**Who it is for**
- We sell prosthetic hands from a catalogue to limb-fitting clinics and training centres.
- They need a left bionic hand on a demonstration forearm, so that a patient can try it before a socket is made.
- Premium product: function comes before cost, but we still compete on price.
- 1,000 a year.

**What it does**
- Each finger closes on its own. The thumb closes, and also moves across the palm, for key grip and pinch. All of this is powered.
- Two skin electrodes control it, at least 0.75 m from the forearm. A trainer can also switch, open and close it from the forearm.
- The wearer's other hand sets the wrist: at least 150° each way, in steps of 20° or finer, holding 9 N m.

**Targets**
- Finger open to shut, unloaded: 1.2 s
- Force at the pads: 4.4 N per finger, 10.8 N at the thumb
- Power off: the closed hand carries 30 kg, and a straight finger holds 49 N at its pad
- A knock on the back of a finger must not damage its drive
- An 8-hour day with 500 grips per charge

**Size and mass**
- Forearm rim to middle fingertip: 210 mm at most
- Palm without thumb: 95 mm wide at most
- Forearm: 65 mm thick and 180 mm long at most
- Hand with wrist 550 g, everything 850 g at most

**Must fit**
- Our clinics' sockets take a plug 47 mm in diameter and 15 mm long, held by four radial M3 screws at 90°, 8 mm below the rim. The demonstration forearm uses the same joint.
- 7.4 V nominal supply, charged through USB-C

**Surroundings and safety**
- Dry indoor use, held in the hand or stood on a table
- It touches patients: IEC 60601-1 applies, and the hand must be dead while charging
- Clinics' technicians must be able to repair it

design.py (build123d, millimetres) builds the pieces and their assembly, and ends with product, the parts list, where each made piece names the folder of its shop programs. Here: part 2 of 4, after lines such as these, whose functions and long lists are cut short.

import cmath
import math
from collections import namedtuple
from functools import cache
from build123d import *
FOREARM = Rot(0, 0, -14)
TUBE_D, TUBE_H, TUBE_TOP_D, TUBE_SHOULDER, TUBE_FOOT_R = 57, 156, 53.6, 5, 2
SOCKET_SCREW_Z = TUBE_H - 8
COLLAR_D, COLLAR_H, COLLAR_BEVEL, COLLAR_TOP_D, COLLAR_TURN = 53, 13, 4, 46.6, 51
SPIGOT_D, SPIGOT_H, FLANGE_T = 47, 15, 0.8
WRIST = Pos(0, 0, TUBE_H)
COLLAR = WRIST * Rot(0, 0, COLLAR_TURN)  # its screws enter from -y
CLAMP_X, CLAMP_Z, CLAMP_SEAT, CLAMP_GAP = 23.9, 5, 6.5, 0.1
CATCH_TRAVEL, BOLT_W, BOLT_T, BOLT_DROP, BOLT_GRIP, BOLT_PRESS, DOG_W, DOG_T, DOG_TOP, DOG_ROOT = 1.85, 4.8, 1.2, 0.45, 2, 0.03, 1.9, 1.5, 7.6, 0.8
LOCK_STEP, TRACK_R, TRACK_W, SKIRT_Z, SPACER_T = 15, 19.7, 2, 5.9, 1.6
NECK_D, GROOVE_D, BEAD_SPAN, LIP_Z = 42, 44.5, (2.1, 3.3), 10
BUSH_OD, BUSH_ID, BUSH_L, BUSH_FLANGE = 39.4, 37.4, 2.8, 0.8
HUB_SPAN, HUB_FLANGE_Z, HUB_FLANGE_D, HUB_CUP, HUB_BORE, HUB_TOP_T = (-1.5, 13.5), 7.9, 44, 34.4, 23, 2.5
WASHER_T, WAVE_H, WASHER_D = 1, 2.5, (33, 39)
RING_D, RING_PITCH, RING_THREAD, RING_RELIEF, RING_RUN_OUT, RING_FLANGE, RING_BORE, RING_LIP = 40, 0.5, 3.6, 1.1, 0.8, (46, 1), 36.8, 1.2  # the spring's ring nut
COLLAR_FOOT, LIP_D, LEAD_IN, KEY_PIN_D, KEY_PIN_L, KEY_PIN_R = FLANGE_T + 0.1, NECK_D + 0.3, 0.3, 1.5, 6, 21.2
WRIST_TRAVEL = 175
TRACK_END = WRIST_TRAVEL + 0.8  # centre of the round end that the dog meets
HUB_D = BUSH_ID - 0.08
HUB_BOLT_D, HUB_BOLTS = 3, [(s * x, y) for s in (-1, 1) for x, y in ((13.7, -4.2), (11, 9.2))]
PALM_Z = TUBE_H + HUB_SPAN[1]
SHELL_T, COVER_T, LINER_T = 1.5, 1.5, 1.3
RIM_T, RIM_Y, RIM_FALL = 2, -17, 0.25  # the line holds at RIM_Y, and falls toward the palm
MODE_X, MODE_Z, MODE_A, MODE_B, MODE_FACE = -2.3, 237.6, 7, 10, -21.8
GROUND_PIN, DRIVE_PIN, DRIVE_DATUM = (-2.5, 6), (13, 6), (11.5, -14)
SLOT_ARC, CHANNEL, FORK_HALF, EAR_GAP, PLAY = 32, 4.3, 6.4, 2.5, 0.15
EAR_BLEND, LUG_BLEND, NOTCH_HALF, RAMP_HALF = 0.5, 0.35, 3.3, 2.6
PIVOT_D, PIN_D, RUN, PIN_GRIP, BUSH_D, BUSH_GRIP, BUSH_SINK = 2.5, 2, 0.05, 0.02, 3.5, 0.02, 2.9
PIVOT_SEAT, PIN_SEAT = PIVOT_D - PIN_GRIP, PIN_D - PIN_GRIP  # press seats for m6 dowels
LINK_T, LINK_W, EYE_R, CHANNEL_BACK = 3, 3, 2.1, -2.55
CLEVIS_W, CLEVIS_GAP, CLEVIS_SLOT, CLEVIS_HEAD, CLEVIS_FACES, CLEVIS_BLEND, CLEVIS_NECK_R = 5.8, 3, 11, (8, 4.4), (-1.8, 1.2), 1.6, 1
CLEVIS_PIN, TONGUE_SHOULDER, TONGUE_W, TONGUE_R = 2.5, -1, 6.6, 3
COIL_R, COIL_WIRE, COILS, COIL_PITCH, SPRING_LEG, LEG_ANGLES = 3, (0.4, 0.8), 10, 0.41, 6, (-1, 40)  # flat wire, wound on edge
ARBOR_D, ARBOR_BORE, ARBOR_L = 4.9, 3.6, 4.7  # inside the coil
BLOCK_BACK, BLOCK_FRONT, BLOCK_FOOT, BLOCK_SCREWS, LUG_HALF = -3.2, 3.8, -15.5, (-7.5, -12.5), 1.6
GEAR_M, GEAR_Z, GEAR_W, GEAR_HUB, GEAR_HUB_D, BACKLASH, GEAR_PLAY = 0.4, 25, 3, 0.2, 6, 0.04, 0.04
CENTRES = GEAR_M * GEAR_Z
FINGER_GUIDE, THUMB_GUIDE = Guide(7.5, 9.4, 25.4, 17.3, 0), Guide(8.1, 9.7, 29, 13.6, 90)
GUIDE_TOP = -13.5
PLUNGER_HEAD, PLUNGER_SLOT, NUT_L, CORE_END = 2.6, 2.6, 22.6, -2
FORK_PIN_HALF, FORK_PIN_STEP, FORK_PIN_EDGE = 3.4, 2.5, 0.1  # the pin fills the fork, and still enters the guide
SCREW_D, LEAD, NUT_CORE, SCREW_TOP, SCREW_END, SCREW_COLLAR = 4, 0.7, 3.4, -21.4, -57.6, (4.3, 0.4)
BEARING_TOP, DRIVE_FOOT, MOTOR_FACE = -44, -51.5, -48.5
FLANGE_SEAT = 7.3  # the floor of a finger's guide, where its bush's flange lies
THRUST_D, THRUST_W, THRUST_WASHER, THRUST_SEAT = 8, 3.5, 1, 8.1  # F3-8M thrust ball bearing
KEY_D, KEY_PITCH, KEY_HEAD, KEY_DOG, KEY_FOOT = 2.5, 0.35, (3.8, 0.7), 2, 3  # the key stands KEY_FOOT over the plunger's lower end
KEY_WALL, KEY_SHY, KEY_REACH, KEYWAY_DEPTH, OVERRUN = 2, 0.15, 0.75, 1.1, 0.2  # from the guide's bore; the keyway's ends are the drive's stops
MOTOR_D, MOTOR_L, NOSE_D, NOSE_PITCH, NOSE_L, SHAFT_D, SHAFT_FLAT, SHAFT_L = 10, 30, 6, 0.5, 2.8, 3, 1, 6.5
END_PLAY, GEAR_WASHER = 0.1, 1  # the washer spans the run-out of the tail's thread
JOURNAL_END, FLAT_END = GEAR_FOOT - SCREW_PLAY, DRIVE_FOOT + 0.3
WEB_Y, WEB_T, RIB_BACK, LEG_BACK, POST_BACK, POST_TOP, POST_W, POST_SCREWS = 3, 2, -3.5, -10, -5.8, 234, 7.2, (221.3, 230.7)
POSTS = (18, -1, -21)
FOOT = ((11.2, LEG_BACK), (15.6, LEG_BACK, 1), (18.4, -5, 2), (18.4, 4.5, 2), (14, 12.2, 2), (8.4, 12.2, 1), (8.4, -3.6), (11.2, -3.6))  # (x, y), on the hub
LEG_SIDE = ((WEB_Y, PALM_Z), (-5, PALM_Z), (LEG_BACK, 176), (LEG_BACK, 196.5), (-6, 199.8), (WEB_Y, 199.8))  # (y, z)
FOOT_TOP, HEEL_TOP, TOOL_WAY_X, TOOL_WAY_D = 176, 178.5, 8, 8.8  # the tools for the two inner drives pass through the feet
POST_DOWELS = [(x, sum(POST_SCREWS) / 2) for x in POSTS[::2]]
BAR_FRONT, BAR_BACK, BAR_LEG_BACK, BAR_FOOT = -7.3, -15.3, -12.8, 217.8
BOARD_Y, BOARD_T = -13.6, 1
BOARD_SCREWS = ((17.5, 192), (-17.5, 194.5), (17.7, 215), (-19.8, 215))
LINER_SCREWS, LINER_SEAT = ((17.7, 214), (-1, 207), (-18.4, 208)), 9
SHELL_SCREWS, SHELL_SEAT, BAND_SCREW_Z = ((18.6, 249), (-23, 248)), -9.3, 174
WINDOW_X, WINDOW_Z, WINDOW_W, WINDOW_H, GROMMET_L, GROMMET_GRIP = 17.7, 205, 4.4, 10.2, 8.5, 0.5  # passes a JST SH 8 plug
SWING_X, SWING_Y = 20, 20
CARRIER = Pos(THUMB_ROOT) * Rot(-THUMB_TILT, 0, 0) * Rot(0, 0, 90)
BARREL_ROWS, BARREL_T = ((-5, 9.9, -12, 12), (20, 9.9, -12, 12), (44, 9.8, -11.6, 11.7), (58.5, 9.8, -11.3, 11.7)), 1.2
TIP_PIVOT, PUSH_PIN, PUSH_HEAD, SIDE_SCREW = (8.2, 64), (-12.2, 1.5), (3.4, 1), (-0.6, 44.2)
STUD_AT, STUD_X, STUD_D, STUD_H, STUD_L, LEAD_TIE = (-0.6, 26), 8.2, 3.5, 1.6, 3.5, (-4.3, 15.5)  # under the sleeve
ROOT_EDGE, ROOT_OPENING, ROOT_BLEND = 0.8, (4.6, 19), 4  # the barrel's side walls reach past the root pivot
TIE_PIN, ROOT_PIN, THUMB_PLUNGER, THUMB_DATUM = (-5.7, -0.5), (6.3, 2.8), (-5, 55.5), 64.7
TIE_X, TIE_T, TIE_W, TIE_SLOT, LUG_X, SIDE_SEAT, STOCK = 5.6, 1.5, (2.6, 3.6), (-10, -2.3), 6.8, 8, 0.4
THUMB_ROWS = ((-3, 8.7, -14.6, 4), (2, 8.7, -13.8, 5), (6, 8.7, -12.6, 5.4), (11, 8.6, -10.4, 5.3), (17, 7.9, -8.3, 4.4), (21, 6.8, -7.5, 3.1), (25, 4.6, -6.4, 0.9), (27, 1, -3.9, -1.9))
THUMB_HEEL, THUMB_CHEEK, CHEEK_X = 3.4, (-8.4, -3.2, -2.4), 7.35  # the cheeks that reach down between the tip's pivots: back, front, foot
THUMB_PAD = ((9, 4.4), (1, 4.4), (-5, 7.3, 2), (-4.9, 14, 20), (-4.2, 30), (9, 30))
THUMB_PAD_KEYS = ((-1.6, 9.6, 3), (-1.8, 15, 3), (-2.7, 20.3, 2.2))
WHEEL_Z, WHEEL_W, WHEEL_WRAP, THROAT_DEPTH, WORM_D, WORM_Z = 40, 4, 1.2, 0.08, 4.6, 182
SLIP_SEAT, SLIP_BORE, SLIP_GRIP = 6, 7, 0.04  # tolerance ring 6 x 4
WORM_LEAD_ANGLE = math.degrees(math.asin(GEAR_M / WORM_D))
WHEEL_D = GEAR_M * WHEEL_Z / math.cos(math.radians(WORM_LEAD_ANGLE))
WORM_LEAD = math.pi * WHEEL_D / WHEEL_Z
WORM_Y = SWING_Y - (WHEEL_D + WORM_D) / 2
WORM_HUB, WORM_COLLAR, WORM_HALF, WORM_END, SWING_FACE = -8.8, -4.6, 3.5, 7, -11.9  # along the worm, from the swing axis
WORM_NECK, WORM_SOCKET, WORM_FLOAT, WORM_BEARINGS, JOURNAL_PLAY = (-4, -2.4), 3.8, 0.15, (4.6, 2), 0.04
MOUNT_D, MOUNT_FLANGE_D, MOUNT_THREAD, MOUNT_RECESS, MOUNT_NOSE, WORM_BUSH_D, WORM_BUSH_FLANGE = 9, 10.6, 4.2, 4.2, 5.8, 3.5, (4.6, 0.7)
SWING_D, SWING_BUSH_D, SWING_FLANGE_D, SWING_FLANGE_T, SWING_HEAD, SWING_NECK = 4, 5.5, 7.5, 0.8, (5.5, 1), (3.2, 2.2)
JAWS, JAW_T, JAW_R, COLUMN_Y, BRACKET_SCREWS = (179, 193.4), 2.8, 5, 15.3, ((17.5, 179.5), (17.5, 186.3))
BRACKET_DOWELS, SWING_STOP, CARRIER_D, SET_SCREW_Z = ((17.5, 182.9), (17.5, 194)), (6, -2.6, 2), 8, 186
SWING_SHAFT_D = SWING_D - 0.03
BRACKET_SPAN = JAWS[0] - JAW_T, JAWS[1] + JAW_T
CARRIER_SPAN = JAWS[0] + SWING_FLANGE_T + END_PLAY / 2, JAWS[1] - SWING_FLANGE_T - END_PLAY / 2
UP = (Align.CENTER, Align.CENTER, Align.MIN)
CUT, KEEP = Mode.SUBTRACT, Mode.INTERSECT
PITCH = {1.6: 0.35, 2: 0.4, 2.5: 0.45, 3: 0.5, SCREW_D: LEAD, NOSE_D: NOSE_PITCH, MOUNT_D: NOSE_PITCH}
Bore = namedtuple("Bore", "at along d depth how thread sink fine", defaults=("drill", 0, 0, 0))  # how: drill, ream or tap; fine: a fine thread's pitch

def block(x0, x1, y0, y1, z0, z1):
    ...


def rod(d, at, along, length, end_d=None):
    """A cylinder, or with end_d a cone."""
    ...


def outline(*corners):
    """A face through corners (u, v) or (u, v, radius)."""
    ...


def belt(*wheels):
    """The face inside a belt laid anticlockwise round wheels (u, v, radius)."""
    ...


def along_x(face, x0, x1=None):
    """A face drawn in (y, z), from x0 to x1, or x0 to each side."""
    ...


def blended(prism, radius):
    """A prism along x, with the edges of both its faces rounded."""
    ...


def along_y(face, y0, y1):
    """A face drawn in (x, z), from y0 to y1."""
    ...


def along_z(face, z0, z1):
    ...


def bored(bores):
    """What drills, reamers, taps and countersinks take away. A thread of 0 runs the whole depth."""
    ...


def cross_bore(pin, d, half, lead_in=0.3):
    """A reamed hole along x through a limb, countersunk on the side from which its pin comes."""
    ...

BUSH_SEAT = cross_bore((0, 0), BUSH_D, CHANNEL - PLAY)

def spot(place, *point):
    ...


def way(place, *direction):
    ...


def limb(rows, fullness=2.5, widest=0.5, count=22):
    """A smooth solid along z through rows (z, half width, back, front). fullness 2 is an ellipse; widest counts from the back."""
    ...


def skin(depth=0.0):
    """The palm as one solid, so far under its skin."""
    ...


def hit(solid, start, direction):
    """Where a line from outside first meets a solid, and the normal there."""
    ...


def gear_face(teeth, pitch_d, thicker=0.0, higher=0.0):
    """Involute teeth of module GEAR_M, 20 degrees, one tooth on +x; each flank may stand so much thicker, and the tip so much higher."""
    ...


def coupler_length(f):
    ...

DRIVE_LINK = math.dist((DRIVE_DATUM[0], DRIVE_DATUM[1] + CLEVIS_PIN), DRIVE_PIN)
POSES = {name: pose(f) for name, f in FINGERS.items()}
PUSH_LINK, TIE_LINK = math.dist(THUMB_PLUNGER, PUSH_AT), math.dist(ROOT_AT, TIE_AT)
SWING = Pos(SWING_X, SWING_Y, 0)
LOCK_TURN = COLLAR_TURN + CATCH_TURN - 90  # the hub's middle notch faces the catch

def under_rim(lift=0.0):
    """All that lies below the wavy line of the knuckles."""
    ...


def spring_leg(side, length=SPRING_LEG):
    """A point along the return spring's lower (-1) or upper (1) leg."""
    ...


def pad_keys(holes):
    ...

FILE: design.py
def coupling_link_bores(finger):
    return [cross_bore((0, 0), PIN_SEAT, 3.05, 0.2), cross_bore((0, coupler_length(finger)), PIN_D + RUN, EAR_GAP - PLAY)]


def make_coupling_link(finger, machined=True):
    """Forked over the knuckle's lug, with a wide eye between the ears of the outer segment."""
    reach = coupler_length(finger)
    with BuildPart() as link:
        add(along_x(belt((0, 0, EYE_R), (0, 6.8, 1.3)), 3.05))
        add(along_x(belt((0, 5, 0.9), (0.3, reach, 0.9)), 2.2))
        add(rod(2 * EYE_R, (PLAY - EAR_GAP, 0, reach), (1, 0, 0), 2 * (EAR_GAP - PLAY)))
        add(block(-LUG_HALF - PLAY, LUG_HALF + PLAY, -5, 5, -5, 5.8), mode=CUT)
        if machined:
            add(bored(coupling_link_bores(finger)), mode=CUT)
    return link.part


BLOCK_BORES = [BUSH_SEAT, cross_bore(GROUND_PIN, PIN_D + RUN, LUG_HALF, 0.2), *(Bore((0, BLOCK_BACK, z), (0, 1, 0), 2, 8, "tap") for z in BLOCK_SCREWS)]


def make_knuckle_block(machined=True):
    with BuildPart() as knuckle:
        with BuildSketch(Plane.YZ):
            add(outline((BLOCK_BACK, BLOCK_FOOT), (BLOCK_FRONT, BLOCK_FOOT, 1), (BLOCK_FRONT, -4, 2), (2.8, 0), (-2.8, 0), (BLOCK_BACK, -4)))
            Circle(3)
        extrude(amount=CHANNEL - PLAY, both=True)
        add(blended(along_x(belt((0, 0.3, 3.15), (*GROUND_PIN, 2.3)), LUG_HALF), LUG_BLEND))
        if machined:
            add(bored(BLOCK_BORES), mode=CUT)
    return knuckle.part


def knuckle_bar_bores():
    blocks = [Bore(spot(p.base, 0, BLOCK_BACK - 3, z), way(p.base, 0, 1, 0), 2.2, 3.2, sink=4.5) for p in POSES.values() for z in BLOCK_SCREWS]
    legs = [Bore((x, BAR_LEG_BACK, z), (0, 1, 0), 2.7, 7.5, sink=5.6) for x in POSTS for z in POST_SCREWS]
    dowels = [Bore((x, POST_BACK, z), (0, -1, 0), PIN_D + 0.02, 3.8, "ream", sink=2.6) for x, z in POST_DOWELS]
    return blocks + legs + dowels + [Bore((x, BAR_FRONT, z), (0, -1, 0), 2.4, 2.2) for x, z in SHELL_SCREWS]


def bar_pockets():
    """A seat with a ledge for each knuckle block, room for its finger to fold, and the rim's end beside the little finger."""
    seat = along_z(outline((-4.4, BLOCK_BACK), (4.4, BLOCK_BACK), (5.4, 9), (-5.4, 9)), BLOCK_FOOT, 0)
    fold = along_z(outline((-7.6, -4), (-4.6, -5.2), (4.6, -5.2), (7.6, -4), (8.6, 9), (-8.6, 9)), -9, 15) & along_x(outline((-6, -2.5), (-1, -7.5), (9, -7.5), (9, 15), (-6, 15)), 9)
    return [p.base * seat.fuse(fold) for p in POSES.values()] + [block(-60, -39.5, -9.8, 0, 230, 270)]


def make_knuckle_bar(machined=True):
    with BuildPart() as bar:
        add(skin() & block(-60, 60, -40, BAR_FRONT, 241, 269) & under_rim(RIM_T))
        fillet(max(bar.faces().sort_by(Axis.Z)[-1].edges(), key=lambda edge: edge.length), 1.2)
        add(under_rim().cut(skin(SHELL_T + 0.4) & along_x(outline((BAR_LEG_BACK, 230), (0, 230), (0, 269), (BAR_BACK, 269), (BAR_BACK, 253), (BAR_LEG_BACK, 251)), 60)), mode=CUT)
        lap = POST_BACK + STOCK * (not machined)
        for x in POSTS:  # legs that lap on the frame's posts
            add(along_x(outline((BAR_LEG_BACK, BAR_FOOT), (lap, BAR_FOOT), (lap, POST_TOP + 1), (POST_BACK - 0.3, POST_TOP + 1), (POST_BACK - 0.3, 243), (BAR_FRONT, 245.5), (BAR_LEG_BACK, 245.5)),
                        x - POST_W / 2, x + POST_W / 2))
        add(along_y(outline((POSTS[-1], POST_TOP), (POSTS[-1], 242), (-33, 242), (-33, 236.5)), BAR_LEG_BACK, BAR_FRONT))
        add(rod(3, (MODE_X, BAR_LEG_BACK, MODE_Z), (0, -1, 0), BAR_LEG_BACK - BOARD_Y))  # backs the board under the mode switch
        add([p.base * block(-4.3, 4.3, BLOCK_BACK - 3, BLOCK_BACK + 2, BLOCK_FOOT - 1.5, -4.8) & skin(SHELL_T + 0.3) for p in POSES.values()])
        add(bar_pockets(), mode=CUT)
        add([p.base * along_z(outline((-3.3, BLOCK_BACK - 3), (3.3, BLOCK_BACK - 3), (4.2, -16), (-4.2, -16)), BLOCK_FOOT - 0.3, -4.2) for p in POSES.values()], mode=CUT)
        add([rod(5.6, (x, SHELL_SEAT, z), (0, -1, 0), 9) for x, z in SHELL_SCREWS] + [under_rim().cut(along_y(outline((-38.6, 200), (35.5, 200), (35.5, 254), (33.6, 258), (33.6, 280), (-38.6, 280)), -40, 0))], mode=CUT)
        if machined:
            add(bored(knuckle_bar_bores()), mode=CUT)
    return bar.part


# ---- Thumb
BARREL_BORES = [cross_bore((0, 0), PIVOT_SEAT, 10.3), cross_bore(TIP_PIVOT, PIVOT_D, FORK_HALF, 0.2), *(Bore((s * SIDE_SEAT, *SIDE_SCREW), (-s, 0, 0), 2.2, 1.5) for s in (1, -1)),
                *(Bore((s * 10, *STUD_AT), (-s, 0, 0), STUD_D, 2, "ream", sink=4) for s in (1, -1))]


def barrel_room():
    return limb(tuple((z + math.copysign(1, z - 10) * (abs(z - 27) > 30), x - BARREL_T, a + BARREL_T, b - BARREL_T) for z, x, a, b in BARREL_ROWS), 2.8, 0.5, 8)


def make_thumb_barrel(machined=True):
    """Origin on the root pivot."""
    with BuildPart() as barrel:
        add(limb(BARREL_ROWS, 2.8, 0.5, 8))
        fillet(barrel.edges().sort_by(Axis.Z)[-1], EAR_BLEND)
        add(rod(6, (-10.3, 0, 0), (1, 0, 0), 20.6))
        add(barrel_room(), mode=CUT)
        low, high = ROOT_OPENING
        add(along_x(outline((20, high), (ROOT_EDGE, high, ROOT_BLEND), (ROOT_EDGE, low, ROOT_BLEND), (3.6, 1.5, 3.4), (3.6, -3.6, 3.4), (-4, -3.6, 4),
                            (-20, 12), (-20, -20), (20, -20)), 20), mode=CUT)  # open for the carrier and the lead
        with BuildSketch(Plane.YZ), Locations(LEAD_TIE):
            RectangleRounded(1.4, 3, 0.4)
        extrude(amount=-12, mode=CUT)
        for s in (1, -1):
            add(blended(along_x(belt((*TIP_PIVOT, 2.9), (8.1, 56, 2)), s * CHANNEL, s * FORK_HALF), LUG_BLEND))
            add(rod(6.4, (s * (LUG_X + 2.32), *SIDE_SCREW), (-s, 0, 0), 2.3 + STOCK * (not machined)).cut(block(-CHEEK_X - PLAY, CHEEK_X + PLAY, 1.5, 20, 0, 60)))
            add(rod(4.4, (s * SIDE_SEAT, *SIDE_SCREW), (s, 0, 0), 3, 5), mode=CUT)
        if machined:
            add(bored(BARREL_BORES), mode=CUT)
    return barrel.part


THUMB_TIP_BORES = [BUSH_SEAT, Bore((9, *TIE_PIN), (-1, 0, 0), 2.5, 2.2), cross_bore(TIE_PIN, PIN_D + RUN, TIE_X - PLAY, 0.15),
                   cross_bore(PUSH_PIN, PIN_SEAT, CHANNEL - PLAY)._replace(at=(PLAY - CHANNEL, *PUSH_PIN), along=(1, 0, 0))]


def link_slots():
    """Room in the thumb's tip for the push link, and for a tie link behind each cheek."""
    ties = [block(s * (CHANNEL - PLAY), s * CHEEK_X, *TIE_SLOT, -9, THUMB_HEEL) for s in (1, -1)]
    return along_x(outline((-30, -5), (-8.6, -5), (-8.6, 4), (-30, 4)), LINK_T / 2 + PLAY), block(-CHEEK_X, CHEEK_X, *TIE_SLOT, -30, -5).fuse(*ties)


def thumb_bone():
    """The blade inside the pad, which is keyed through its holes"""
    return along_x(outline((-6, 4), (1.5, 4), (1.5, 15, 6), (-0.6, 23, 1), (-6, 23)), 2.5).cut(*pad_keys(THUMB_PAD_KEYS))


def thumb_lugs():
    return [along_x(belt((*PUSH_PIN, 2.4), (*TIE_PIN, 2.4), (0, 0, 3), (1, 3, 1), (-10, 4.5, 1)), CHANNEL - PLAY), along_x(belt((*TIE_PIN, 2.1), (TIE_PIN[0], 3.6, 2.1)), TIE_X - PLAY)]


def make_thumb_tip(machined=True):
    """Origin on its pivot."""
    with BuildPart() as tip:
        add(limb(THUMB_ROWS, 2.4))
        back, front, foot = THUMB_CHEEK
        scallops = outline((-20, -9), (20, -9), (20, THUMB_HEEL), (front, THUMB_HEEL, 3.3), (front, foot, 1), (back, foot, 1), (back, THUMB_HEEL, 1.5), (-20, THUMB_HEEL))
        for tool in (along_x(outline(*THUMB_PAD), 12), along_x(scallops, 12).fuse(block(-CHEEK_X, CHEEK_X, -20, TIE_SLOT[1], -9, THUMB_HEEL))):
            add(tool, mode=CUT)
        add(thumb_bone())
        add(thumb_lugs())
        add(link_slots()[0], mode=CUT)
        if machined:
            add(bored(THUMB_TIP_BORES), mode=CUT)
    return tip.part


def thumb_studs():
    studs = []
    for row in range(7):
        z, count = 10.5 + 2.3 * row, (5, 6, 5, 6, 5, 4, 3)[row]
        for k in range(count):
            turn = math.radians((k - (count - 1) / 2) * (19 + 2 * row))
            ray = Vector(math.sin(turn), math.cos(turn), 0)
            point, normal = hit(limb(THUMB_ROWS, 2.4), Vector(0, -3, z) + ray * 30, -ray)
            studs.append(rod(1.9, point - normal * 0.4, normal, 0.85, 0.8))
    return studs


def make_thumb_pad():
    with BuildPart() as pad:
        add(limb(THUMB_ROWS, 2.4))
        add(along_x(outline(*THUMB_PAD), 12), mode=KEEP)
        add(thumb_studs())
        add(thumb_bone(), mode=CUT)
    return pad.part


def flat_link_bores(length, thickness, holes):
    return [cross_bore((0, z), d, thickness / 2, 0.2) for z, d in zip((0, length), holes)]


def link_edge(length, widths):
    """One edge of a flat link from eye to eye, as (y, z). It widens from the necks to the middle half, against buckling."""
    neck, belly = (width / 2 for width in widths)
    eye = math.sqrt(EYE_R ** 2 - neck ** 2)
    return (neck, eye), *((belly, length * share) for share in (0.25, 0.75) if belly > neck), (neck, length - eye)

def make_flat_link(length, widths, thickness, holes):
    """A link cut from sheet: z from pin to pin."""
    edge = link_edge(length, widths)
    with BuildPart() as link:
        with BuildSketch(Plane.YZ):
            with Locations((0, 0), (0, length)):
                Circle(EYE_R)
            Polygon(*edge, *((-y, z) for y, z in edge[::-1]), align=None)
        extrude(amount=thickness / 2, both=True)
        add(bored(flat_link_bores(length, thickness, holes)), mode=CUT)
    return link.part


FLAT_LINKS = {"push": (PUSH_LINK, (LINK_W, LINK_W), LINK_T, (PIN_SEAT, PIN_D + RUN)), "tie": (TIE_LINK, TIE_W, TIE_T, (PIN_SEAT, PIN_SEAT))}
DRIVE_LINK_BORES = [cross_bore((0, 0), PIN_SEAT, CLEVIS_W / 2, 0.2), cross_bore((0, DRIVE_LINK), PIN_SEAT, CLEVIS_HEAD[0] / 2, 0.2)]


def clevis_flank():
    """One side of the drive link as (x, z), from under the fork to over the head."""
    fork, head, neck = CLEVIS_W / 2, CLEVIS_HEAD[0] / 2, DRIVE_LINK - CLEVIS_HEAD[1]
    return (fork, -EYE_R - 1), (fork, neck, CLEVIS_NECK_R), (head, neck), (head, DRIVE_LINK + EYE_R + 1)


def clevis_side():
    """The drive link from the side: two eyes on a shank, whose front is set back to clear the closed finger."""
    with BuildSketch() as side:
        with Locations((0, 0), (0, DRIVE_LINK)):
            Circle(EYE_R)
        with Locations((CLEVIS_FACES[0], 0)):
            Rectangle(CLEVIS_FACES[1] - CLEVIS_FACES[0], DRIVE_LINK, align=Align.MIN)
        fillet(side.vertices().filter_by_position(Axis.Y, 0.5, DRIVE_LINK - 0.5), CLEVIS_BLEND)
    return side.face()


def make_drive_link():
    """Its fork straddles the plunger's tongue and its head fills the first segment's channel, so that both pins are sheared and not bent."""
    side, flank = clevis_side(), clevis_flank()
    with BuildPart() as link:
        add(along_x(side, CHANNEL))
        add(along_y(outline(*flank, *((-x, *rest) for x, *rest in flank[::-1])), -CHANNEL, CHANNEL), mode=KEEP)
        with BuildSketch(Plane.XZ):
            SlotOverall(2 * CLEVIS_SLOT, CLEVIS_GAP, rotation=90)
        extrude(amount=CHANNEL, both=True, mode=CUT)
        add(bored(DRIVE_LINK_BORES), mode=CUT)
    return link.part


def make_pivot_bush():
    with BuildPart() as bush:
        Cylinder((BUSH_D + BUSH_GRIP) / 2, 2 * (CHANNEL - PLAY))
        chamfer(bush.edges().filter_by(GeomType.CIRCLE), 0.2)
        with Locations((0, 0, CHANNEL - PLAY)):
            CounterSinkHole((PIVOT_D + RUN) / 2, BUSH_SINK / 2, counter_sink_angle=90)
    return bush.part


JOINT_PIN_D, JOINT_HEAD = PIVOT_D - 0.02, (3.8, 1.1)
JOINT_PIN_TAP = Bore((0, 0, -FORK_HALF), (0, 0, 1), 1.6, 5, "tap", 3.8)


def make_joint_pin():
    with BuildPart() as pin:
        with BuildSketch(Plane.XZ):
            r, rim, top = JOINT_PIN_D / 2, JOINT_HEAD[0] / 2, FORK_HALF + JOINT_HEAD[1]
            Polygon((0, -FORK_HALF), (r - 0.15, -FORK_HALF), (r, 0.15 - FORK_HALF), (r, FORK_HALF), (rim, FORK_HALF), (rim, top - 0.5), (rim - 0.5, top), (0, top), align=None)
        revolve(axis=Axis.Z)
        add(bored([JOINT_PIN_TAP]), mode=CUT)
    return pin.part


def make_push_pin():
    """The headed pin of the thumb's rear pivot."""
    r, (rim, height), seat = PIN_D / 2, (PUSH_HEAD[0] / 2, PUSH_HEAD[1]), CHANNEL - PLAY
    return turned((0, -seat), (r - 0.2, -seat), (r, 0.2 - seat), (r, seat), (rim, seat), (rim, seat + height - 0.5), (rim - 0.5, seat + height), (0, seat + height))


def make_return_spring():
    """A torsion spring about x: one leg lies on the first segment's back, the other sticks in the outer segment."""
    width, depth = COIL_WIRE
    with BuildPart() as spring:
        with BuildSketch(), Locations((0, COIL_R)):
            Rectangle(COILS * COIL_PITCH + width + 0.02, depth + 0.02)
        revolve(axis=Axis.X)
        for s in (1, -1):
            with BuildSketch(Plane(spring_leg(s, 0), (1, 0, 0), spring_leg(s) - spring_leg(s, 0))):
                Rectangle(width, depth)
            extrude(amount=SPRING_LEG)
    return spring.part


def make_spring_arbor():
    """It turns on the pivot bush, and keeps the coil centred so that the legs lose no preload"""
    with BuildPart() as arbor:
        Cylinder(ARBOR_D / 2, ARBOR_L)
        chamfer(arbor.edges().filter_by(GeomType.CIRCLE), 0.2)
        Hole(ARBOR_BORE / 2)
    return arbor.part


# ---- Screw drives
def key_z(guide):
    return KEY_FOOT - guide.plunger


def keyway(guide):
    """From, to, width and floor."""
    return key_z(guide) - KEY_DOG / 2 - OVERRUN, key_z(guide) + guide.stroke + KEY_DOG / 2 + OVERRUN, KEY_DOG + 0.1, guide.d / 2 - KEYWAY_DEPTH


def key_seat(guide):
    """The face that the key screw's head is tightened on, spot-faced from the reamed guide; z points out of it."""
    return Rot(0, 0, guide.turn) * Pos(0, guide.d / 2 + KEY_WALL, key_z(guide)) * Rot(-90, 0, 0)


def key_bores(seat):
    """A counterbore takes the run-out of the key's thread, so that its head seats."""
    inward, run_out = way(seat, 0, 0, -1), 0.4
    return [Bore(seat.position, inward, KEY_D + 0.1, run_out), Bore(spot(seat, 0, 0, -run_out), inward, KEY_D, KEY_WALL + 0.8, "tap", fine=KEY_PITCH)]


FINGER_KEYS = [p.base * Pos(0, *DRIVE_DATUM) * key_seat(FINGER_GUIDE) for p in POSES.values()]


def plunger_pin_bores(guide):
    """A finger's pin turns in the tongue, at 24 MPa in a full grip. The near cheek of the thumb's fork takes its pin's thick end."""
    if guide is FINGER_GUIDE:
        return [cross_bore((0, CLEVIS_PIN), PIN_D + RUN, CLEVIS_GAP / 2 - PLAY, 0.15)]
    return [cross_bore((0, 0), PIN_D + RUN, guide.d / 2, 0), cross_bore((0, 0), FORK_PIN_STEP + RUN, guide.d / 2, 0.15)._replace(depth=guide.d / 2 - 0.5)]


def plunger_top(guide):
    return PLUNGER_HEAD + CLEVIS_PIN * (guide is FINGER_GUIDE)


def plunger_tongue():
    half, top = TONGUE_W / 2, plunger_top(FINGER_GUIDE)
    return along_x(outline((-half, TONGUE_SHOULDER), (-half, top, TONGUE_R), (half, top, TONGUE_R), (half, TONGUE_SHOULDER)), CLEVIS_GAP / 2 - PLAY)


def make_plunger(guide):
    """The lead screw's nut: origin on the drive's datum. A finger's ends in a tongue and the thumb's in a fork, under which the thread stops."""
    low, high, width, floor = keyway(guide)
    with BuildPart() as plunger:
        add(rod(guide.d - RUN, (0, 0, -guide.plunger), (0, 0, 1), guide.plunger + plunger_top(guide)))
        chamfer(plunger.edges().filter_by(GeomType.CIRCLE), 0.4)
        add([rod(d, (0, 0, -guide.plunger), (0, 0, 1), depth) for d, depth in ((SCREW_D, NUT_L), (NUT_CORE, guide.plunger + CORE_END))], mode=CUT)
        if guide is FINGER_GUIDE:
            add(block(-5, 5, -5, 5, TONGUE_SHOULDER, 9).cut(plunger_tongue()), mode=CUT)
        else:
            add(block(-LINK_T / 2 - PLAY, LINK_T / 2 + PLAY, -5, 5, -PLUNGER_SLOT, 5), mode=CUT)
        with BuildSketch(Plane.XZ.rotated((0, 0, guide.turn)).offset(-floor)), Locations((0, (low + high) / 2)):
            SlotOverall(high - low, width, rotation=90)
        extrude(amount=-2, mode=CUT)
        add(bored(plunger_pin_bores(guide)), mode=CUT)
    return plunger.part


def make_fork_pin():
    """It is pressed into the thumb's push link up to its shoulder, and turns in both cheeks of the plunger, at 22 MPa in a full grip."""
    r, step, end, edge = PIN_D / 2, FORK_PIN_STEP / 2, FORK_PIN_HALF, FORK_PIN_EDGE
    return turned((0, -end), (r - edge, -end), (r, edge - end), (r, LINK_T / 2), (step, LINK_T / 2), (step, end - edge), (step - edge, end), (0, end))


def make_lead_screw():
    """M4 thread, a collar, a journal for bush, thrust bearing and gear, and an M2 tail. The nut's washer seats on the journal's end; a shim over the gear sets the end play."""
    with BuildPart() as screw:
        with BuildSketch(Plane.XZ):
            r, j, collar, top = SCREW_D / 2, SHAFT_D / 2, SCREW_COLLAR[0] / 2, BEARING_TOP + SCREW_COLLAR[1]
            Polygon((0, SCREW_END), (0.75, SCREW_END), (1, SCREW_END + 0.25), (1, JOURNAL_END), (j - 0.1, JOURNAL_END), (j, JOURNAL_END + 0.3), (j, BEARING_TOP),
                    (collar, BEARING_TOP), (collar, top), (r, top), (r, SCREW_TOP - 0.45), (r - 0.45, SCREW_TOP), (0, SCREW_TOP), align=None)
        revolve(axis=Axis.Z)
        add(block(-3, 3, SHAFT_FLAT, 3, JOURNAL_END, FLAT_END), mode=CUT)
    return screw.part


# Slotted screws that locate: thread, its pitch and length, head and its height, dog point and its length, relief under the head, and slot. A stud's head is a dowel.
Locator = namedtuple("Locator", "d pitch length head height dog reach relief slot")
KEY_SCREW = Locator(KEY_D, KEY_PITCH, KEY_WALL - KEY_SHY, *KEY_HEAD, KEY_DOG, KEY_REACH + KEY_SHY, 0, 0.6)
BARREL_STUD = Locator(2, PITCH[2], STUD_L - 0.3, STUD_D - 0.03, STUD_H, 1.5, 0.3, 1, 1)
SLOT_DEPTH = 0.4


def make_locator(s):
    """z = 0 is the head's underside."""
    neck = ((s.d / 2, -s.relief), (s.dog / 2, -s.relief), (s.dog / 2, 0)) if s.relief else ((s.d / 2, 0),)
    with BuildPart() as screw:
        add(turned((0, -s.length - s.reach), (s.dog / 2, -s.length - s.reach), (s.dog / 2, -s.length), (s.d / 2, 0.2 - s.length), *neck,
                   (s.head / 2, 0), (s.head / 2, s.height - 0.2), (s.head / 2 - 0.2, s.height), (0, s.height)))
        with BuildSketch(Plane.XY.offset(s.height)):
            Rectangle(s.head + 1, s.slot)
        extrude(amount=-SLOT_DEPTH, mode=CUT)
    return screw.part


def motor_shaft(z0, z1, play=0.0):
    return rod(SHAFT_D + play, (0, 0, z0), (0, 0, 1), z1 - z0).cut(block(-3, 3, SHAFT_FLAT + play / 2, 3, z0, z1))


def d_pilot(top, depth, sense):
    """The hole from which a socket for that shaft is broached."""
    return Bore((0, (SHAFT_FLAT - SHAFT_D / 2) / 2, top), (0, 0, sense), SHAFT_D / 2 + SHAFT_FLAT, depth)


def make_spur_gear():
    """A tooth stands over the flat, so that two of them mesh as they are put on."""
    with BuildPart() as gear:
        with BuildSketch():
            add(Rot(0, 0, 90) * gear_face(GEAR_Z, CENTRES))
        extrude(amount=GEAR_W)
        Cylinder(GEAR_HUB_D / 2, GEAR_W + GEAR_HUB, align=UP)
        add(motor_shaft(0, GEAR_W + GEAR_HUB, GEAR_PLAY), mode=CUT)
    return gear.part


def drive_body(guide, machined):
    """The guide tube, cast with stock on its mouth, and the motor's shelf."""
    return [rod(guide.od, (0, 0, DRIVE_FOOT), (0, 0, 1), GUIDE_TOP + STOCK * (not machined) - DRIVE_FOOT), along_z(belt((0, 0, 5.2), (0, -CENTRES, 4.4)), DRIVE_FOOT, MOTOR_FACE)]


def key_boss(seat, machined):
    stock = STOCK * (not machined)
    return seat * rod(2 * KEY_D, (0, 0, stock), (0, 0, -1), 3 + stock, 2 * KEY_D + 0.5)


def bearing_seats(guide):
    """Diameter and depth of the seat over the ledge and of the one under it, and the ledge's bore. The thrust bearing lies where the grip loads it: fingers pull their screws, the thumb pushes.
    Each screw runs in a bronze bush, whose flange lies on the ledge's other side and takes a push on the digit's back."""
    thrust, (_, seat, _, _, flange_t) = (THRUST_SEAT, THRUST_W), SCREW_BUSH
    return (thrust, (THRUST_SEAT, flange_t), seat) if guide is THUMB_GUIDE else ((FLANGE_SEAT, flange_t), thrust, seat)


def drive_bores(guide):
    """The guide with its lead-in, the ledge between the bearings' seats, and the motor's thread. The upper bearing or bush drops freely down the guide."""
    (upper, upper_w), (lower, lower_w), ledge = bearing_seats(guide)
    r, step = guide.d / 2, [(upper / 2, BEARING_TOP), (guide.d / 2, BEARING_TOP + 0.15)] * (upper < guide.d)
    return [turned((0, DRIVE_FOOT - 0.2), (lower / 2 + 0.4, DRIVE_FOOT - 0.2), (lower / 2, DRIVE_FOOT + 0.2), (lower / 2, DRIVE_FOOT + lower_w), (ledge / 2, DRIVE_FOOT + lower_w), (ledge / 2, BEARING_TOP - upper_w),
                   (upper / 2, BEARING_TOP - upper_w), *step, (r, GUIDE_TOP - 0.3), (r + 0.5, GUIDE_TOP + 0.2), (0, GUIDE_TOP + 0.2)), rod(NOSE_D, (0, -CENTRES, DRIVE_FOOT - 1), (0, 0, 1), 5)]


def frame_bores():
    return [*(bore for seat in FINGER_KEYS for bore in key_bores(seat)), *(Bore((x, y, PALM_Z), (0, 0, 1), HUB_BOLT_D, 7.5, "tap", 6.4 * (y < 0)) for x, y in HUB_BOLTS),
            *(Bore((x, POST_BACK, z), (0, 1, 0), 2.5, 7, "tap", 5.8) for x in POSTS for z in POST_SCREWS),
            *(Bore((x, POST_BACK, z), (0, 1, 0), PIN_SEAT, 3, "ream", sink=2.6) for x, z in POST_DOWELS),
            *(Bore((x, BOARD_Y, z), (0, 1, 0), 2, 6, "tap", 4.8) for x, z in BOARD_SCREWS),
            *(Bore((x, LINER_SEAT, z), (0, -1, 0), 2, 5.5, "tap", 4.5) for x, z in LINER_SCREWS),
            *(Bore((x, LEG_BACK, z), (0, 1, 0), 2.2, WEB_Y - LEG_BACK + 1) for x, z in BRACKET_SCREWS),
            *(Bore((x, WEB_Y, z), (0, -1, 0), PIN_D + 0.02, 3.8, "ream", sink=2.5) for x, z in BRACKET_DOWELS),
            Bore((0, SHELL_SEAT - 2, BAND_SCREW_Z), (0, 1, 0), 2, 6, "tap", 4.5)]


FRAME_SPLIT = ((27, WEB_Y), (-16, WEB_Y), (-22.5, WEB_Y + 5.5), (-29, WEB_Y + 5.5))  # the web runs through the four guides


def frame_web(thickness, z0, z1, stations=FRAME_SPLIT):
    return along_z(outline(*((x, y + thickness / 2) for x, y in stations), *((x, y - thickness / 2) for x, y in stations[::-1])), z0, z1)


def window(more=0.0):
    x, z = (WINDOW_W + more) / 2, (WINDOW_H + more) / 2
    return outline(*((u, v, 1.4) for u, v in ((-x, -z), (x, -z), (x, z), (-x, z))))


def make_lead_grommet():
    """Squeezed into the frame's window round the thumb's lead; it is cut open along one side to go on"""
    with BuildPart() as grommet:
        for s in (1, -1):
            extrude(window(GROMMET_GRIP), s * GROMMET_L / 2, taper=3)
        Hole(1.15)
    return grommet.part


def make_palm_frame(machined=True):
    """Two deep legs on long feet carry the hand's bending into the hub."""
    stock = STOCK * (not machined)
    with BuildPart() as frame:
        # Two ribs carry the legs on up to the posts, between the motors.
        add([along_y(outline((10, 197.2), (25.5, 197.2), (25.5, 211), (20.9, 218), (20.9, 226), (15.1, 226), (15.1, 218), (10, 211)), RIB_BACK, WEB_Y),
             along_y(outline((-21.8, 196.6), (-11.5, 196.6), (-11.5, 202), (-17, 212), (-18.1, 226), (-21.8, 226)), RIB_BACK, WEB_Y),
             along_z(outline((-15, 2), *FRAME_SPLIT[1:3], (FRAME_SPLIT[2][0], 2)), 198, 226)])
        add([p.drive * rod(MOTOR_D + 0.6, (0, -CENTRES, MOTOR_FACE), (0, 0, 1), 40) for p in POSES.values()], mode=CUT)
        add([frame_web(WEB_T, 198, 226), frame_web(4.6, 217, 226.5), frame_web(4.6, 226, 231, (*FRAME_SPLIT[:2], (-20, WEB_Y + 3.4)))])
        for p, seat in zip(POSES.values(), FINGER_KEYS):
            add([*(p.drive * part for part in drive_body(FINGER_GUIDE, machined)), key_boss(seat, machined)])
        legs = (((12.5, PALM_Z), (18.4, PALM_Z), (18.4, 172), (21, 176), (21, 184), (20.4, 185.5), (20.4, 195.9), (21, 196.5), (21, 199.8), (13.8, 199.8), (13.8, 186.5), (12.5, 180)),
                ((-12.5, PALM_Z), (-18.4, PALM_Z), (-18.4, 172), (-21.2, 176), (-21.2, 192.8), (-21.8, 199.8), (-14.6, 199.8), (-14.6, 185), (-12.5, 180)))
        add([along_y(outline(*leg), LEG_BACK, WEB_Y) & along_x(outline(*LEG_SIDE), 30) for leg in legs])
        add([block(x0, x1, -6, WEB_Y, z0, z1) for x0, x1, z0, z1 in ((20, 23.5, 195.9, 198.4), (11.5, 15, 197.2, 199.8), (-24.2, -20, 190.6, 192.8), (-15, -12, 194.2, 196.6))])  # ties to the motors' shelves
        add(along_y(Pos(WINDOW_X, WINDOW_Z) * window(), -9, 9), mode=CUT)
        add(block(-24.2, -22.4, 2, FRAME_SPLIT[2][1], 190.6, 192.8))
        for s in (1, -1):
            add([along_z(outline(*((s * x, *rest) for x, *rest in FOOT)), PALM_Z - stock, FOOT_TOP), block(s * FOOT[0][0], s * FOOT[1][0], LEG_BACK, -1.6, FOOT_TOP, HEEL_TOP)])
        add([block(-13, 13, -3.6, -1.2, 171.5, 176), block(-1.5, 1.5, -3.6, -1.2, 176, 180.5), rod(4.4, (0, SHELL_SEAT - 2, BAND_SCREW_Z), (0, 1, 0), 9)])
        for x in POSTS:
            lap, front = POST_BACK - stock, WEB_Y + 1 + 5 * (x == POSTS[-1])
            add(along_x(outline((lap, BAR_FOOT), (lap, POST_TOP), (front, POST_TOP, 3), (front, BAR_FOOT)), x - POST_W / 2, x + POST_W / 2))
        add([rod(4.6, (x, BOARD_Y - stock, z), (0, 1, 0), stock + (8 if z < 200 else 17 + 5 * (x < 0))) for x, z in BOARD_SCREWS])
        add([rod(5, (x, LINER_SEAT, z), (0, -1, 0), 7.5) for x, z in LINER_SCREWS])
        if machined:
            add([rod(TOOL_WAY_D, (s * TOOL_WAY_X, WEB_Y, PALM_Z), (0, 0, 1), FOOT_TOP - PALM_Z) for s in (1, -1)], mode=CUT)
            for p in POSES.values():
                add([p.drive * tool for tool in drive_bores(FINGER_GUIDE)], mode=CUT)
            add(bored(frame_bores()), mode=CUT)
    return frame.part


LUG_AT, STUD_LUG = [(THUMB_PLUNGER[0] - y, z - THUMB_DATUM) for y, z in (SIDE_SCREW, STUD_AT)]
HOUSING_BORES = [*key_bores(key_seat(THUMB_GUIDE)), *(Bore((s * LUG_X, *LUG_AT), (-s, 0, 0), 2, 4.1, "tap", 3.45) for s in (1, -1)),
                 *(Bore((s * STUD_X, *STUD_LUG), (-s, 0, 0), 2, 5, "tap", 4.2) for s in (1, -1))]


def make_thumb_housing(machined=True):
    """The upper lug is screwed between the barrel's bosses; two studs in the lower one keep the drive from rocking about those screws."""
    with BuildPart() as housing:
        for (y, z), half in ((LUG_AT, LUG_X + STOCK * (not machined)), (STUD_LUG, STUD_X)):
            add(along_x(outline((y - 2.2, z - 2.4, 1), (0.5, z - 2.4, 0.5), (0.5, z + 2.4, 0.5), (y - 2.2, z + 2.4, 1)), half))
        add([rod(MOTOR_D + 0.3, (0, -CENTRES, MOTOR_FACE), (0, 0, 1), 40), *(along_z(outline((s * 9, -2.6), (s * 9, 1), (s * 3.6, 1)), MOTOR_FACE, STUD_LUG[1] + 3) for s in (1, -1))], mode=CUT)
        add([*drive_body(THUMB_GUIDE, machined), key_boss(key_seat(THUMB_GUIDE), machined)])
        if machined:
            add(drive_bores(THUMB_GUIDE), mode=CUT)
            add(bored(HOUSING_BORES), mode=CUT)
    return housing.part


# ---- Thumb swing
WORM_TIP, WORM_ROOT, WORM_SHOULDER = WORM_D + 2 * GEAR_M, WORM_D - 2.5 * GEAR_M, 0.3


def make_worm():
    """z from the swing axis: a single right-hand thread between two journals, each with a thrust shoulder. The motor's shaft floats in a D socket and gives torque only."""
    tip, root, slope = WORM_TIP / 2, WORM_ROOT / 2, math.tan(math.radians(20))
    half = lambda r: WORM_LEAD / 4 + (r - WORM_D / 2) * slope
    groove = Plane.XZ * outline((root, -half(root)), (tip + 0.1, -half(tip + 0.1)), (tip + 0.1, half(tip + 0.1)), (root, half(root)))
    turn = Rot(0, 0, 90) * Solid.sweep(groove, Edge.make_helix(WORM_LEAD, WORM_LEAD, WORM_D / 2), is_frenet=True)
    with BuildPart() as worm:
        with BuildSketch(Plane.XZ):
            neck, (hub, journal), last = root - 0.1, [(d - JOURNAL_PLAY) / 2 for d in WORM_BEARINGS], WORM_HALF - WORM_SHOULDER
            Polygon((0, WORM_HUB), (hub - 0.2, WORM_HUB), (hub, WORM_HUB + 0.2), (hub, WORM_COLLAR), (tip, WORM_COLLAR), (tip, WORM_NECK[0]), (neck, WORM_NECK[0]), (neck, WORM_NECK[1]), (tip, WORM_NECK[1]),
                    (tip, last), (neck, last), (neck, WORM_HALF), (journal, WORM_HALF), (journal, WORM_END - 0.3), (journal - 0.3, WORM_END), (0, WORM_END), align=None)
        revolve(axis=Axis.Z)
        for k in range(-3, 3):
            add(Pos(0, 0, k * WORM_LEAD) * turn & block(-9, 9, -9, 9, WORM_NECK[0] + 0.1, 9), mode=CUT)
        add([motor_shaft(WORM_HUB, WORM_HUB + WORM_SOCKET, WORM_FLOAT), *bored([d_pilot(WORM_HUB, WORM_SOCKET, 1)])], mode=CUT)
    return worm.part


THROAT_R = WORM_D / 2 - GEAR_M
THROAT_HALF = math.sqrt(THROAT_R ** 2 - (THROAT_R - THROAT_DEPTH) ** 2)


def wheel_section(z):
    """Off the middle, the worm falls away, and the wheel's teeth grow to follow it."""
    thicker = (math.hypot(WORM_D / 2, min(abs(z), WHEEL_WRAP)) - WORM_D / 2) * math.tan(math.radians(20))
    higher = THROAT_R - math.sqrt(THROAT_R ** 2 - min(abs(z), THROAT_HALF) ** 2)
    twist = math.degrees(z * math.tan(math.radians(WORM_LEAD_ANGLE)) / (WHEEL_D / 2))
    return Pos(0, 0, z) * Rot(0, 0, twist) * gear_face(WHEEL_Z, WHEEL_D, thicker, higher).outer_wire()


def make_worm_wheel():
    """A throated bronze wheel, whose hollow flanks bear on the worm along a line. The mesh runs in synthetic PTFE grease, at 200 MPa rated and 380 when the ring slips."""
    with BuildPart() as wheel:
        levels = (THROAT_HALF / 2, THROAT_HALF, WHEEL_WRAP, WHEEL_W / 2)
        add(Solid.make_loft([wheel_section(z) for z in sorted((0, *levels, *(-z for z in levels)))], ruled=True))
        Hole(SLIP_BORE / 2)
    return wheel.part


MOUNT_L = WORM_COLLAR - END_PLAY / 2 - SWING_FACE


def make_worm_sleeve():
    """z from the motor's face. It screws on the motor's nose and into the bracket, and is the worm's near bearing and thrust face."""
    r, nose, bore, end = MOUNT_D / 2, MOUNT_NOSE / 2, WORM_BEARINGS[0] / 2, SWING_FLANGE_T + MOUNT_THREAD
    return turned((NOSE_D / 2, 0), (MOUNT_FLANGE_D / 2, 0), (MOUNT_FLANGE_D / 2, SWING_FLANGE_T), (r - 0.35, SWING_FLANGE_T), (r - 0.35, 2 * SWING_FLANGE_T), (r, 2 * SWING_FLANGE_T), (r, end - 0.3), (r - 0.3, end), (nose, end), (nose, MOUNT_L),
                  (bore, MOUNT_L), (bore, MOUNT_RECESS), ((NOSE_D - NOSE_PITCH) / 2, MOUNT_RECESS), ((NOSE_D - NOSE_PITCH) / 2, MOUNT_RECESS - 0.8), (NOSE_D / 2, MOUNT_RECESS - 0.8))


# Flanged bushes: bore, seat and its length, flange and its thickness.
WORM_ARM = WORM_HALF + END_PLAY / 2 + WORM_BUSH_FLANGE[1]
SWING_BUSH = SWING_D, SWING_BUSH_D, JAW_T - 0.1, SWING_FLANGE_D, SWING_FLANGE_T
WORM_BUSH = WORM_BEARINGS[1], WORM_BUSH_D, WORM_END - WORM_ARM, *WORM_BUSH_FLANGE
SCREW_BUSH = SHAFT_D + 0.03, 4.5, 2.8, 7, 1


def make_flanged_bush(bore, seat, length, flange, thickness):
    """z = 0 is the face of the flange that bears on its seat."""
    r = (seat + BUSH_GRIP) / 2
    return turned((bore / 2 + 0.2, -length), (r - 0.2, -length), (r, 0.2 - length), (r, 0), (flange / 2, 0), (flange / 2, thickness), (bore / 2, thickness), (bore / 2, 0.2 - length))


def make_swing_shaft():
    """It slides through bushes and carrier, whose set screw bears in its neck. With that screw out, the whole thumb comes off."""
    r, (low, top), (rim, head), (neck, width) = SWING_SHAFT_D / 2, BRACKET_SPAN, SWING_HEAD, SWING_NECK
    under, over, seat = SET_SCREW_Z - width / 2, SET_SCREW_Z + width / 2, top + PLAY
    return turned((0, low), (r - 0.4, low), (r, low + 0.4), (r, under), (neck / 2, under), (neck / 2, over), (r, over), (r, seat), (rim / 2, seat), (rim / 2, seat + head - 0.3), (rim / 2 - 0.3, seat + head), (0, seat + head))


def carrier_bores():
    place = SWING.inverse() * CARRIER
    pivots = cross_bore((0, 0), BUSH_D, 8.4), cross_bore(ROOT_PIN, PIN_D + RUN, TIE_X - PLAY)
    return [Bore((0, 0, CARRIER_SPAN[1]), (0, 0, -1), SWING_D, 14, "ream", sink=SWING_D + 0.6), Bore((0, CARRIER_D / 2 + 0.6, SET_SCREW_Z), (0, -1, 0), 2, 4, "tap"),
            *(b._replace(at=spot(place, *b.at), along=way(place, *b.along)) for b in pivots)]


CARRIER_SEAT = WORM_Z + WHEEL_W / 2
CARRIER_ARM = CARRIER_SEAT + 2.4


def make_thumb_carrier(machined=True):
    """Origin under the swing axis. The arm carries the barrel's pivot and the pin of the tie links; the swing homes with the lug on the bracket's column."""
    place, stock = SWING.inverse() * CARRIER, STOCK * (not machined)
    with BuildPart() as carrier:
        add(place * Solid.make_loft([(Plane.YZ.offset(s * (TIE_X - PLAY)) * belt((0, 0, 2.5 + more), (*ROOT_PIN, 2 + more))).outer_wire() for s, more in ((-1, 0), (0, 1.3), (1, 0))], ruled=True))
        add(place * Rot(0, 90, 0) * turned((0, -8.4), (2.6, -8.4), (4.55, 0), (2.6, 8.4), (0, 8.4)))
        add(along_z(belt((0, 0, 3.3), (9, 6.8, 2.5)), CARRIER_ARM, CARRIER_SPAN[1] - 0.4))
        add(rod(CARRIER_D, (0, 0, CARRIER_SEAT), (0, 0, 1), CARRIER_SPAN[1] + stock - CARRIER_SEAT))
        add(along_z(belt((0, 0, 3.3), SWING_STOP), CARRIER_SEAT + 0.3, CARRIER_ARM))
        add(rod(SLIP_SEAT + 2 * stock, (0, 0, CARRIER_SEAT), (0, 0, -1), CARRIER_SEAT + stock - CARRIER_SPAN[0]))
        if machined:
            add(bored(carrier_bores()), mode=CUT)
    return carrier.part


COLUMN_X = SWING_X + SWING_FACE + SWING_FLANGE_T, SWING_X + WORM_END
BRACKET_EDGE = ((COLUMN_X[0], WEB_Y), (COLUMN_X[0], COLUMN_Y + 0.2), (SWING_X - 2.3, SWING_Y + JAW_R, JAW_R), (SWING_X + 3.3, SWING_Y + JAW_R, JAW_R), (COLUMN_X[1], SWING_Y - 2, 3), (COLUMN_X[1], WEB_Y))
# Pockets in the column, for the wheel and for the worm: x from and to, and the floor's y.
GEAR_POCKETS, POCKET_TOP, POCKET_R = ((12.2, 32, 12.2), (15, SWING_X + WORM_ARM, 10.6)), 185, 2.1
GEAR_NOTCHES, NOTCH_Y, NOTCH_Z, BRACKET_BEVEL = ((4, 14.2), (20.4, 32)), 9, 188.6, 2.5  # room for the gears of index and middle finger
MOUNT_ROOM, WORM_ROOM = 5.6, 6.2
BRACKET_BORES = [*(Bore((x, WEB_Y, z), (0, 1, 0), 2, 4.6, "tap", 3.8) for x, z in BRACKET_SCREWS), *(Bore((x, WEB_Y, z), (0, 1, 0), PIN_SEAT, 3, "ream", sink=2.5) for x, z in BRACKET_DOWELS)]
MOUNT_BORE = Bore((COLUMN_X[0], WORM_Y, WORM_Z), (1, 0, 0), MOUNT_D, MOUNT_ROOM - 0.8, "tap")


def gear_pocket(x0, x1):
    return [(x, z, POCKET_R) for x, z in ((x0, JAWS[0]), (x1, JAWS[0]), (x1, POCKET_TOP), (x0, POCKET_TOP))]


def gear_notch(x0, x1):
    return (x1, 0), (x1, NOTCH_Y, POCKET_R), (x0, NOTCH_Y, POCKET_R), (x0, 0)

def make_thumb_bracket():
    """A solid column with two jaws. The sleeve's thread and the far bush's seat are bored in line, from the motor's side."""
    (left, right), (floor, roof) = COLUMN_X, BRACKET_SPAN
    with BuildPart() as bracket:
        add(along_z(outline(*BRACKET_EDGE), floor, roof))
        add(block(0, 40, COLUMN_Y, 40, *JAWS), mode=CUT)
        for x0, x1, y in GEAR_POCKETS:
            add(along_y(outline(*gear_pocket(x0, x1)), y, COLUMN_Y + 1), mode=CUT)
        add([along_z(outline(*gear_notch(*span)), NOTCH_Z, roof) for span in GEAR_NOTCHES], mode=CUT)
        add(along_y(outline((right - BRACKET_BEVEL - 1, floor - 1), (right + 1, floor - 1), (right + 1, floor + BRACKET_BEVEL + 1)), 0, 40), mode=CUT)
        for d, depth in ((MOUNT_D, MOUNT_BORE.depth), (MOUNT_D - NOSE_PITCH, MOUNT_ROOM), (WORM_ROOM, SWING_X + WORM_ARM - left), (WORM_BUSH_D, right - left + 1)):
            add(rod(d, MOUNT_BORE.at, MOUNT_BORE.along, depth), mode=CUT)
        add([rod(SWING_BUSH_D, (SWING_X, SWING_Y, floor), (0, 0, 1), roof - floor), *bored(BRACKET_BORES)], mode=CUT)
    return bracket.part


# ---- Wrist; z from the rim of the socket
def turned(*profile):
    """A body of revolution about z through (radius, z)."""
    with BuildPart() as part:
        with BuildSketch(Plane.XZ):
            add(outline(*profile))
        revolve(axis=Axis.Z)
    return part.part


def radial(bore, count=4):
    return [bore._replace(at=spot(turn, *bore.at), along=way(turn, *bore.along)) for turn in (Rot(0, 0, 360 * k / count) for k in range(count))]


SPRING_FLOOR = HUB_SPAN[0] - WASHER_T - WAVE_H
SPIGOT_FOOT = RING_FLANGE[1] - SPIGOT_H
KEY_PIN = COLLAR * Pos(0, KEY_PIN_R, BEAD_SPAN[1] - 0.2 - KEY_PIN_L)  # clocks the collar, and with it the wrist's stop
SPIGOT_BORES = radial(Bore((0, -SPIGOT_D / 2, SOCKET_SCREW_Z - TUBE_H), (0, 1, 0), 3, 5.5, "tap")) + [
    Bore(spot((WRIST * FOREARM).inverse() * COLLAR, 0, KEY_PIN_R, BEAD_SPAN[1]), (0, 0, -1), KEY_PIN_D, KEY_PIN_L + 0.2)]


def make_wrist_spigot():
    r, bore, bead, nut, run_out = SPIGOT_D / 2, BUSH_OD / 2, GROOVE_D / 2, RING_D / 2, SPIGOT_FOOT + RING_THREAD
    with BuildPart() as spigot:
        add(turned((nut, SPIGOT_FOOT), (r - 0.4, SPIGOT_FOOT), (r, SPIGOT_FOOT + 0.8), (r, 0), (COLLAR_D / 2, 0), (COLLAR_D / 2, FLANGE_T), (NECK_D / 2, FLANGE_T), (NECK_D / 2, BEAD_SPAN[0]),
                   (bead - 0.2, BEAD_SPAN[0]), (bead, BEAD_SPAN[0] + 0.2), (bead, BEAD_SPAN[1]), (bore + LEAD_IN, BEAD_SPAN[1]), (bore, BEAD_SPAN[1] - LEAD_IN),
                   (bore, run_out + RING_RUN_OUT), (nut + 0.1, run_out + RING_RUN_OUT), (nut + 0.1, run_out), (nut, run_out)))
        add(bored(SPIGOT_BORES), mode=CUT)
    return spigot.part


SPANNER_HOLES = radial(Bore((21.4, 0, -SPIGOT_H), (0, 0, 1), 1.5, RING_FLANGE[1] + 0.2), 2)


def make_spring_nut():
    """It goes into the spigot after the collar is shut, and loads the wave spring until its flange seats"""
    r, body, lip, (flange, _), last = RING_D / 2, BUSH_OD / 2 - 0.1, WASHER_D[0] / 2 + 0.5, RING_FLANGE, SPIGOT_FOOT + RING_THREAD
    with BuildPart() as nut:
        add(turned((RING_BORE / 2, -SPIGOT_H), (flange / 2 - LEAD_IN, -SPIGOT_H), (flange / 2, LEAD_IN - SPIGOT_H), (flange / 2, SPIGOT_FOOT), (body, SPIGOT_FOOT), (body, SPIGOT_FOOT + RING_RELIEF), (r, SPIGOT_FOOT + RING_RELIEF),
                   (r, last - 0.4), (body, last), (body, SPRING_FLOOR - LEAD_IN), (body - LEAD_IN, SPRING_FLOOR), (lip, SPRING_FLOOR), (lip, SPRING_FLOOR - RING_LIP), (RING_BORE / 2, SPRING_FLOOR - RING_LIP)))
        add(bored(SPANNER_HOLES), mode=CUT)
    return nut.part


HUB_BORES = [Bore((x, y, HUB_SPAN[1]), (0, 0, -1), HUB_BOLT_D + 0.2, HUB_TOP_T + 0.5) for x, y in HUB_BOLTS]


LOCK_NOTCHES = [LOCK_STEP * k for k in range(-(WRIST_TRAVEL // LOCK_STEP), WRIST_TRAVEL // LOCK_STEP + 1)]


def make_wrist_hub():
    """The flange's skirt has a notch for the catch's dog at each step, which holds 9 N m. The ends of the track behind it stop the wrist."""
    r, (low, top), flange = HUB_D / 2, HUB_SPAN, LIP_Z - BUSH_FLANGE
    with BuildPart() as hub:
        add(turned((HUB_CUP / 2, low), (r - 0.3, low), (r, low + 0.3), (r, SKIRT_Z), (HUB_FLANGE_D / 2, SKIRT_Z), (HUB_FLANGE_D / 2, flange), (r, flange), (r, top - 0.3), (r - 0.3, top),
                   (HUB_BORE / 2, top), (HUB_BORE / 2, top - HUB_TOP_T), (HUB_CUP / 2, top - HUB_TOP_T)))
        with BuildSketch(Plane.XY.offset(SKIRT_Z).rotated((0, 0, LOCK_TURN))):
            SlotArc(Edge.make_three_point_arc(*(Vector(TRACK_R, 0).rotate(Axis.Z, s * TRACK_END) for s in (-1, 0, 1))), TRACK_W)
            with Locations(*(Rot(0, 0, turn) * Pos(TRACK_R, 0) for turn in LOCK_NOTCHES)):
                Rectangle(2 * TRACK_W, TRACK_W, align=(Align.MIN, Align.CENTER))
        extrude(amount=HUB_FLANGE_Z - SKIRT_Z, mode=CUT)
        add(bored(HUB_BORES), mode=CUT)
    return hub.part


SPACER_BORE, SPACER_GAP = BUSH_ID + 0.4, BOLT_W + 1


def make_wrist_spacer():
    """An open ring on the lower bush, with its gap at the bolt. The hub's skirt lands on it when the hand is leant on"""
    with BuildPart() as spacer:
        with BuildSketch():
            Circle(HUB_FLANGE_D / 2)
            Circle(SPACER_BORE / 2, mode=CUT)
            Rectangle(HUB_FLANGE_D, SPACER_GAP, align=(Align.MIN, Align.CENTER), mode=CUT)
        extrude(amount=SPACER_T)
    return spacer.part


def make_wrist_bush():
    """z = 0 is the face of the flange that bears on its seat."""
    return turned((BUSH_ID / 2, -BUSH_L), (BUSH_OD / 2 - 0.3, -BUSH_L), (BUSH_OD / 2, 0.3 - BUSH_L), (BUSH_OD / 2, 0), (HUB_FLANGE_D / 2, 0), (HUB_FLANGE_D / 2, BUSH_FLANGE), (BUSH_ID / 2, BUSH_FLANGE))


def make_friction_washer():
    with BuildPart() as washer:
        Cylinder(WASHER_D[1] / 2, WASHER_T, align=UP)
        Hole(WASHER_D[0] / 2)
    return washer.part


COLLAR_PROFILE = ((LIP_D / 2, COLLAR_FOOT), (COLLAR_D / 2 - 0.3, COLLAR_FOOT), (COLLAR_D / 2, COLLAR_FOOT + 0.3), (COLLAR_D / 2, COLLAR_H - COLLAR_BEVEL), (COLLAR_TOP_D / 2, COLLAR_H), (BUSH_OD / 2, COLLAR_H),
                  (BUSH_OD / 2, LIP_Z + LEAD_IN), (BUSH_OD / 2 + LEAD_IN, LIP_Z), (GROOVE_D / 2, LIP_Z), (GROOVE_D / 2, BEAD_SPAN[0]), (LIP_D / 2 + LEAD_IN, BEAD_SPAN[0]), (LIP_D / 2, BEAD_SPAN[0] - LEAD_IN))
KEY_NOTCH = Bore((0, LIP_D / 2 - 1, (COLLAR_FOOT + BEAD_SPAN[0]) / 2), (0, 1, 0), 2.2, 2)
COLLAR_TAPS = [Bore((s * CLAMP_X, CLAMP_GAP / 2, CLAMP_Z), (0, 1, 0), 2, 5.4, "tap", 4.3) for s in (1, -1)]
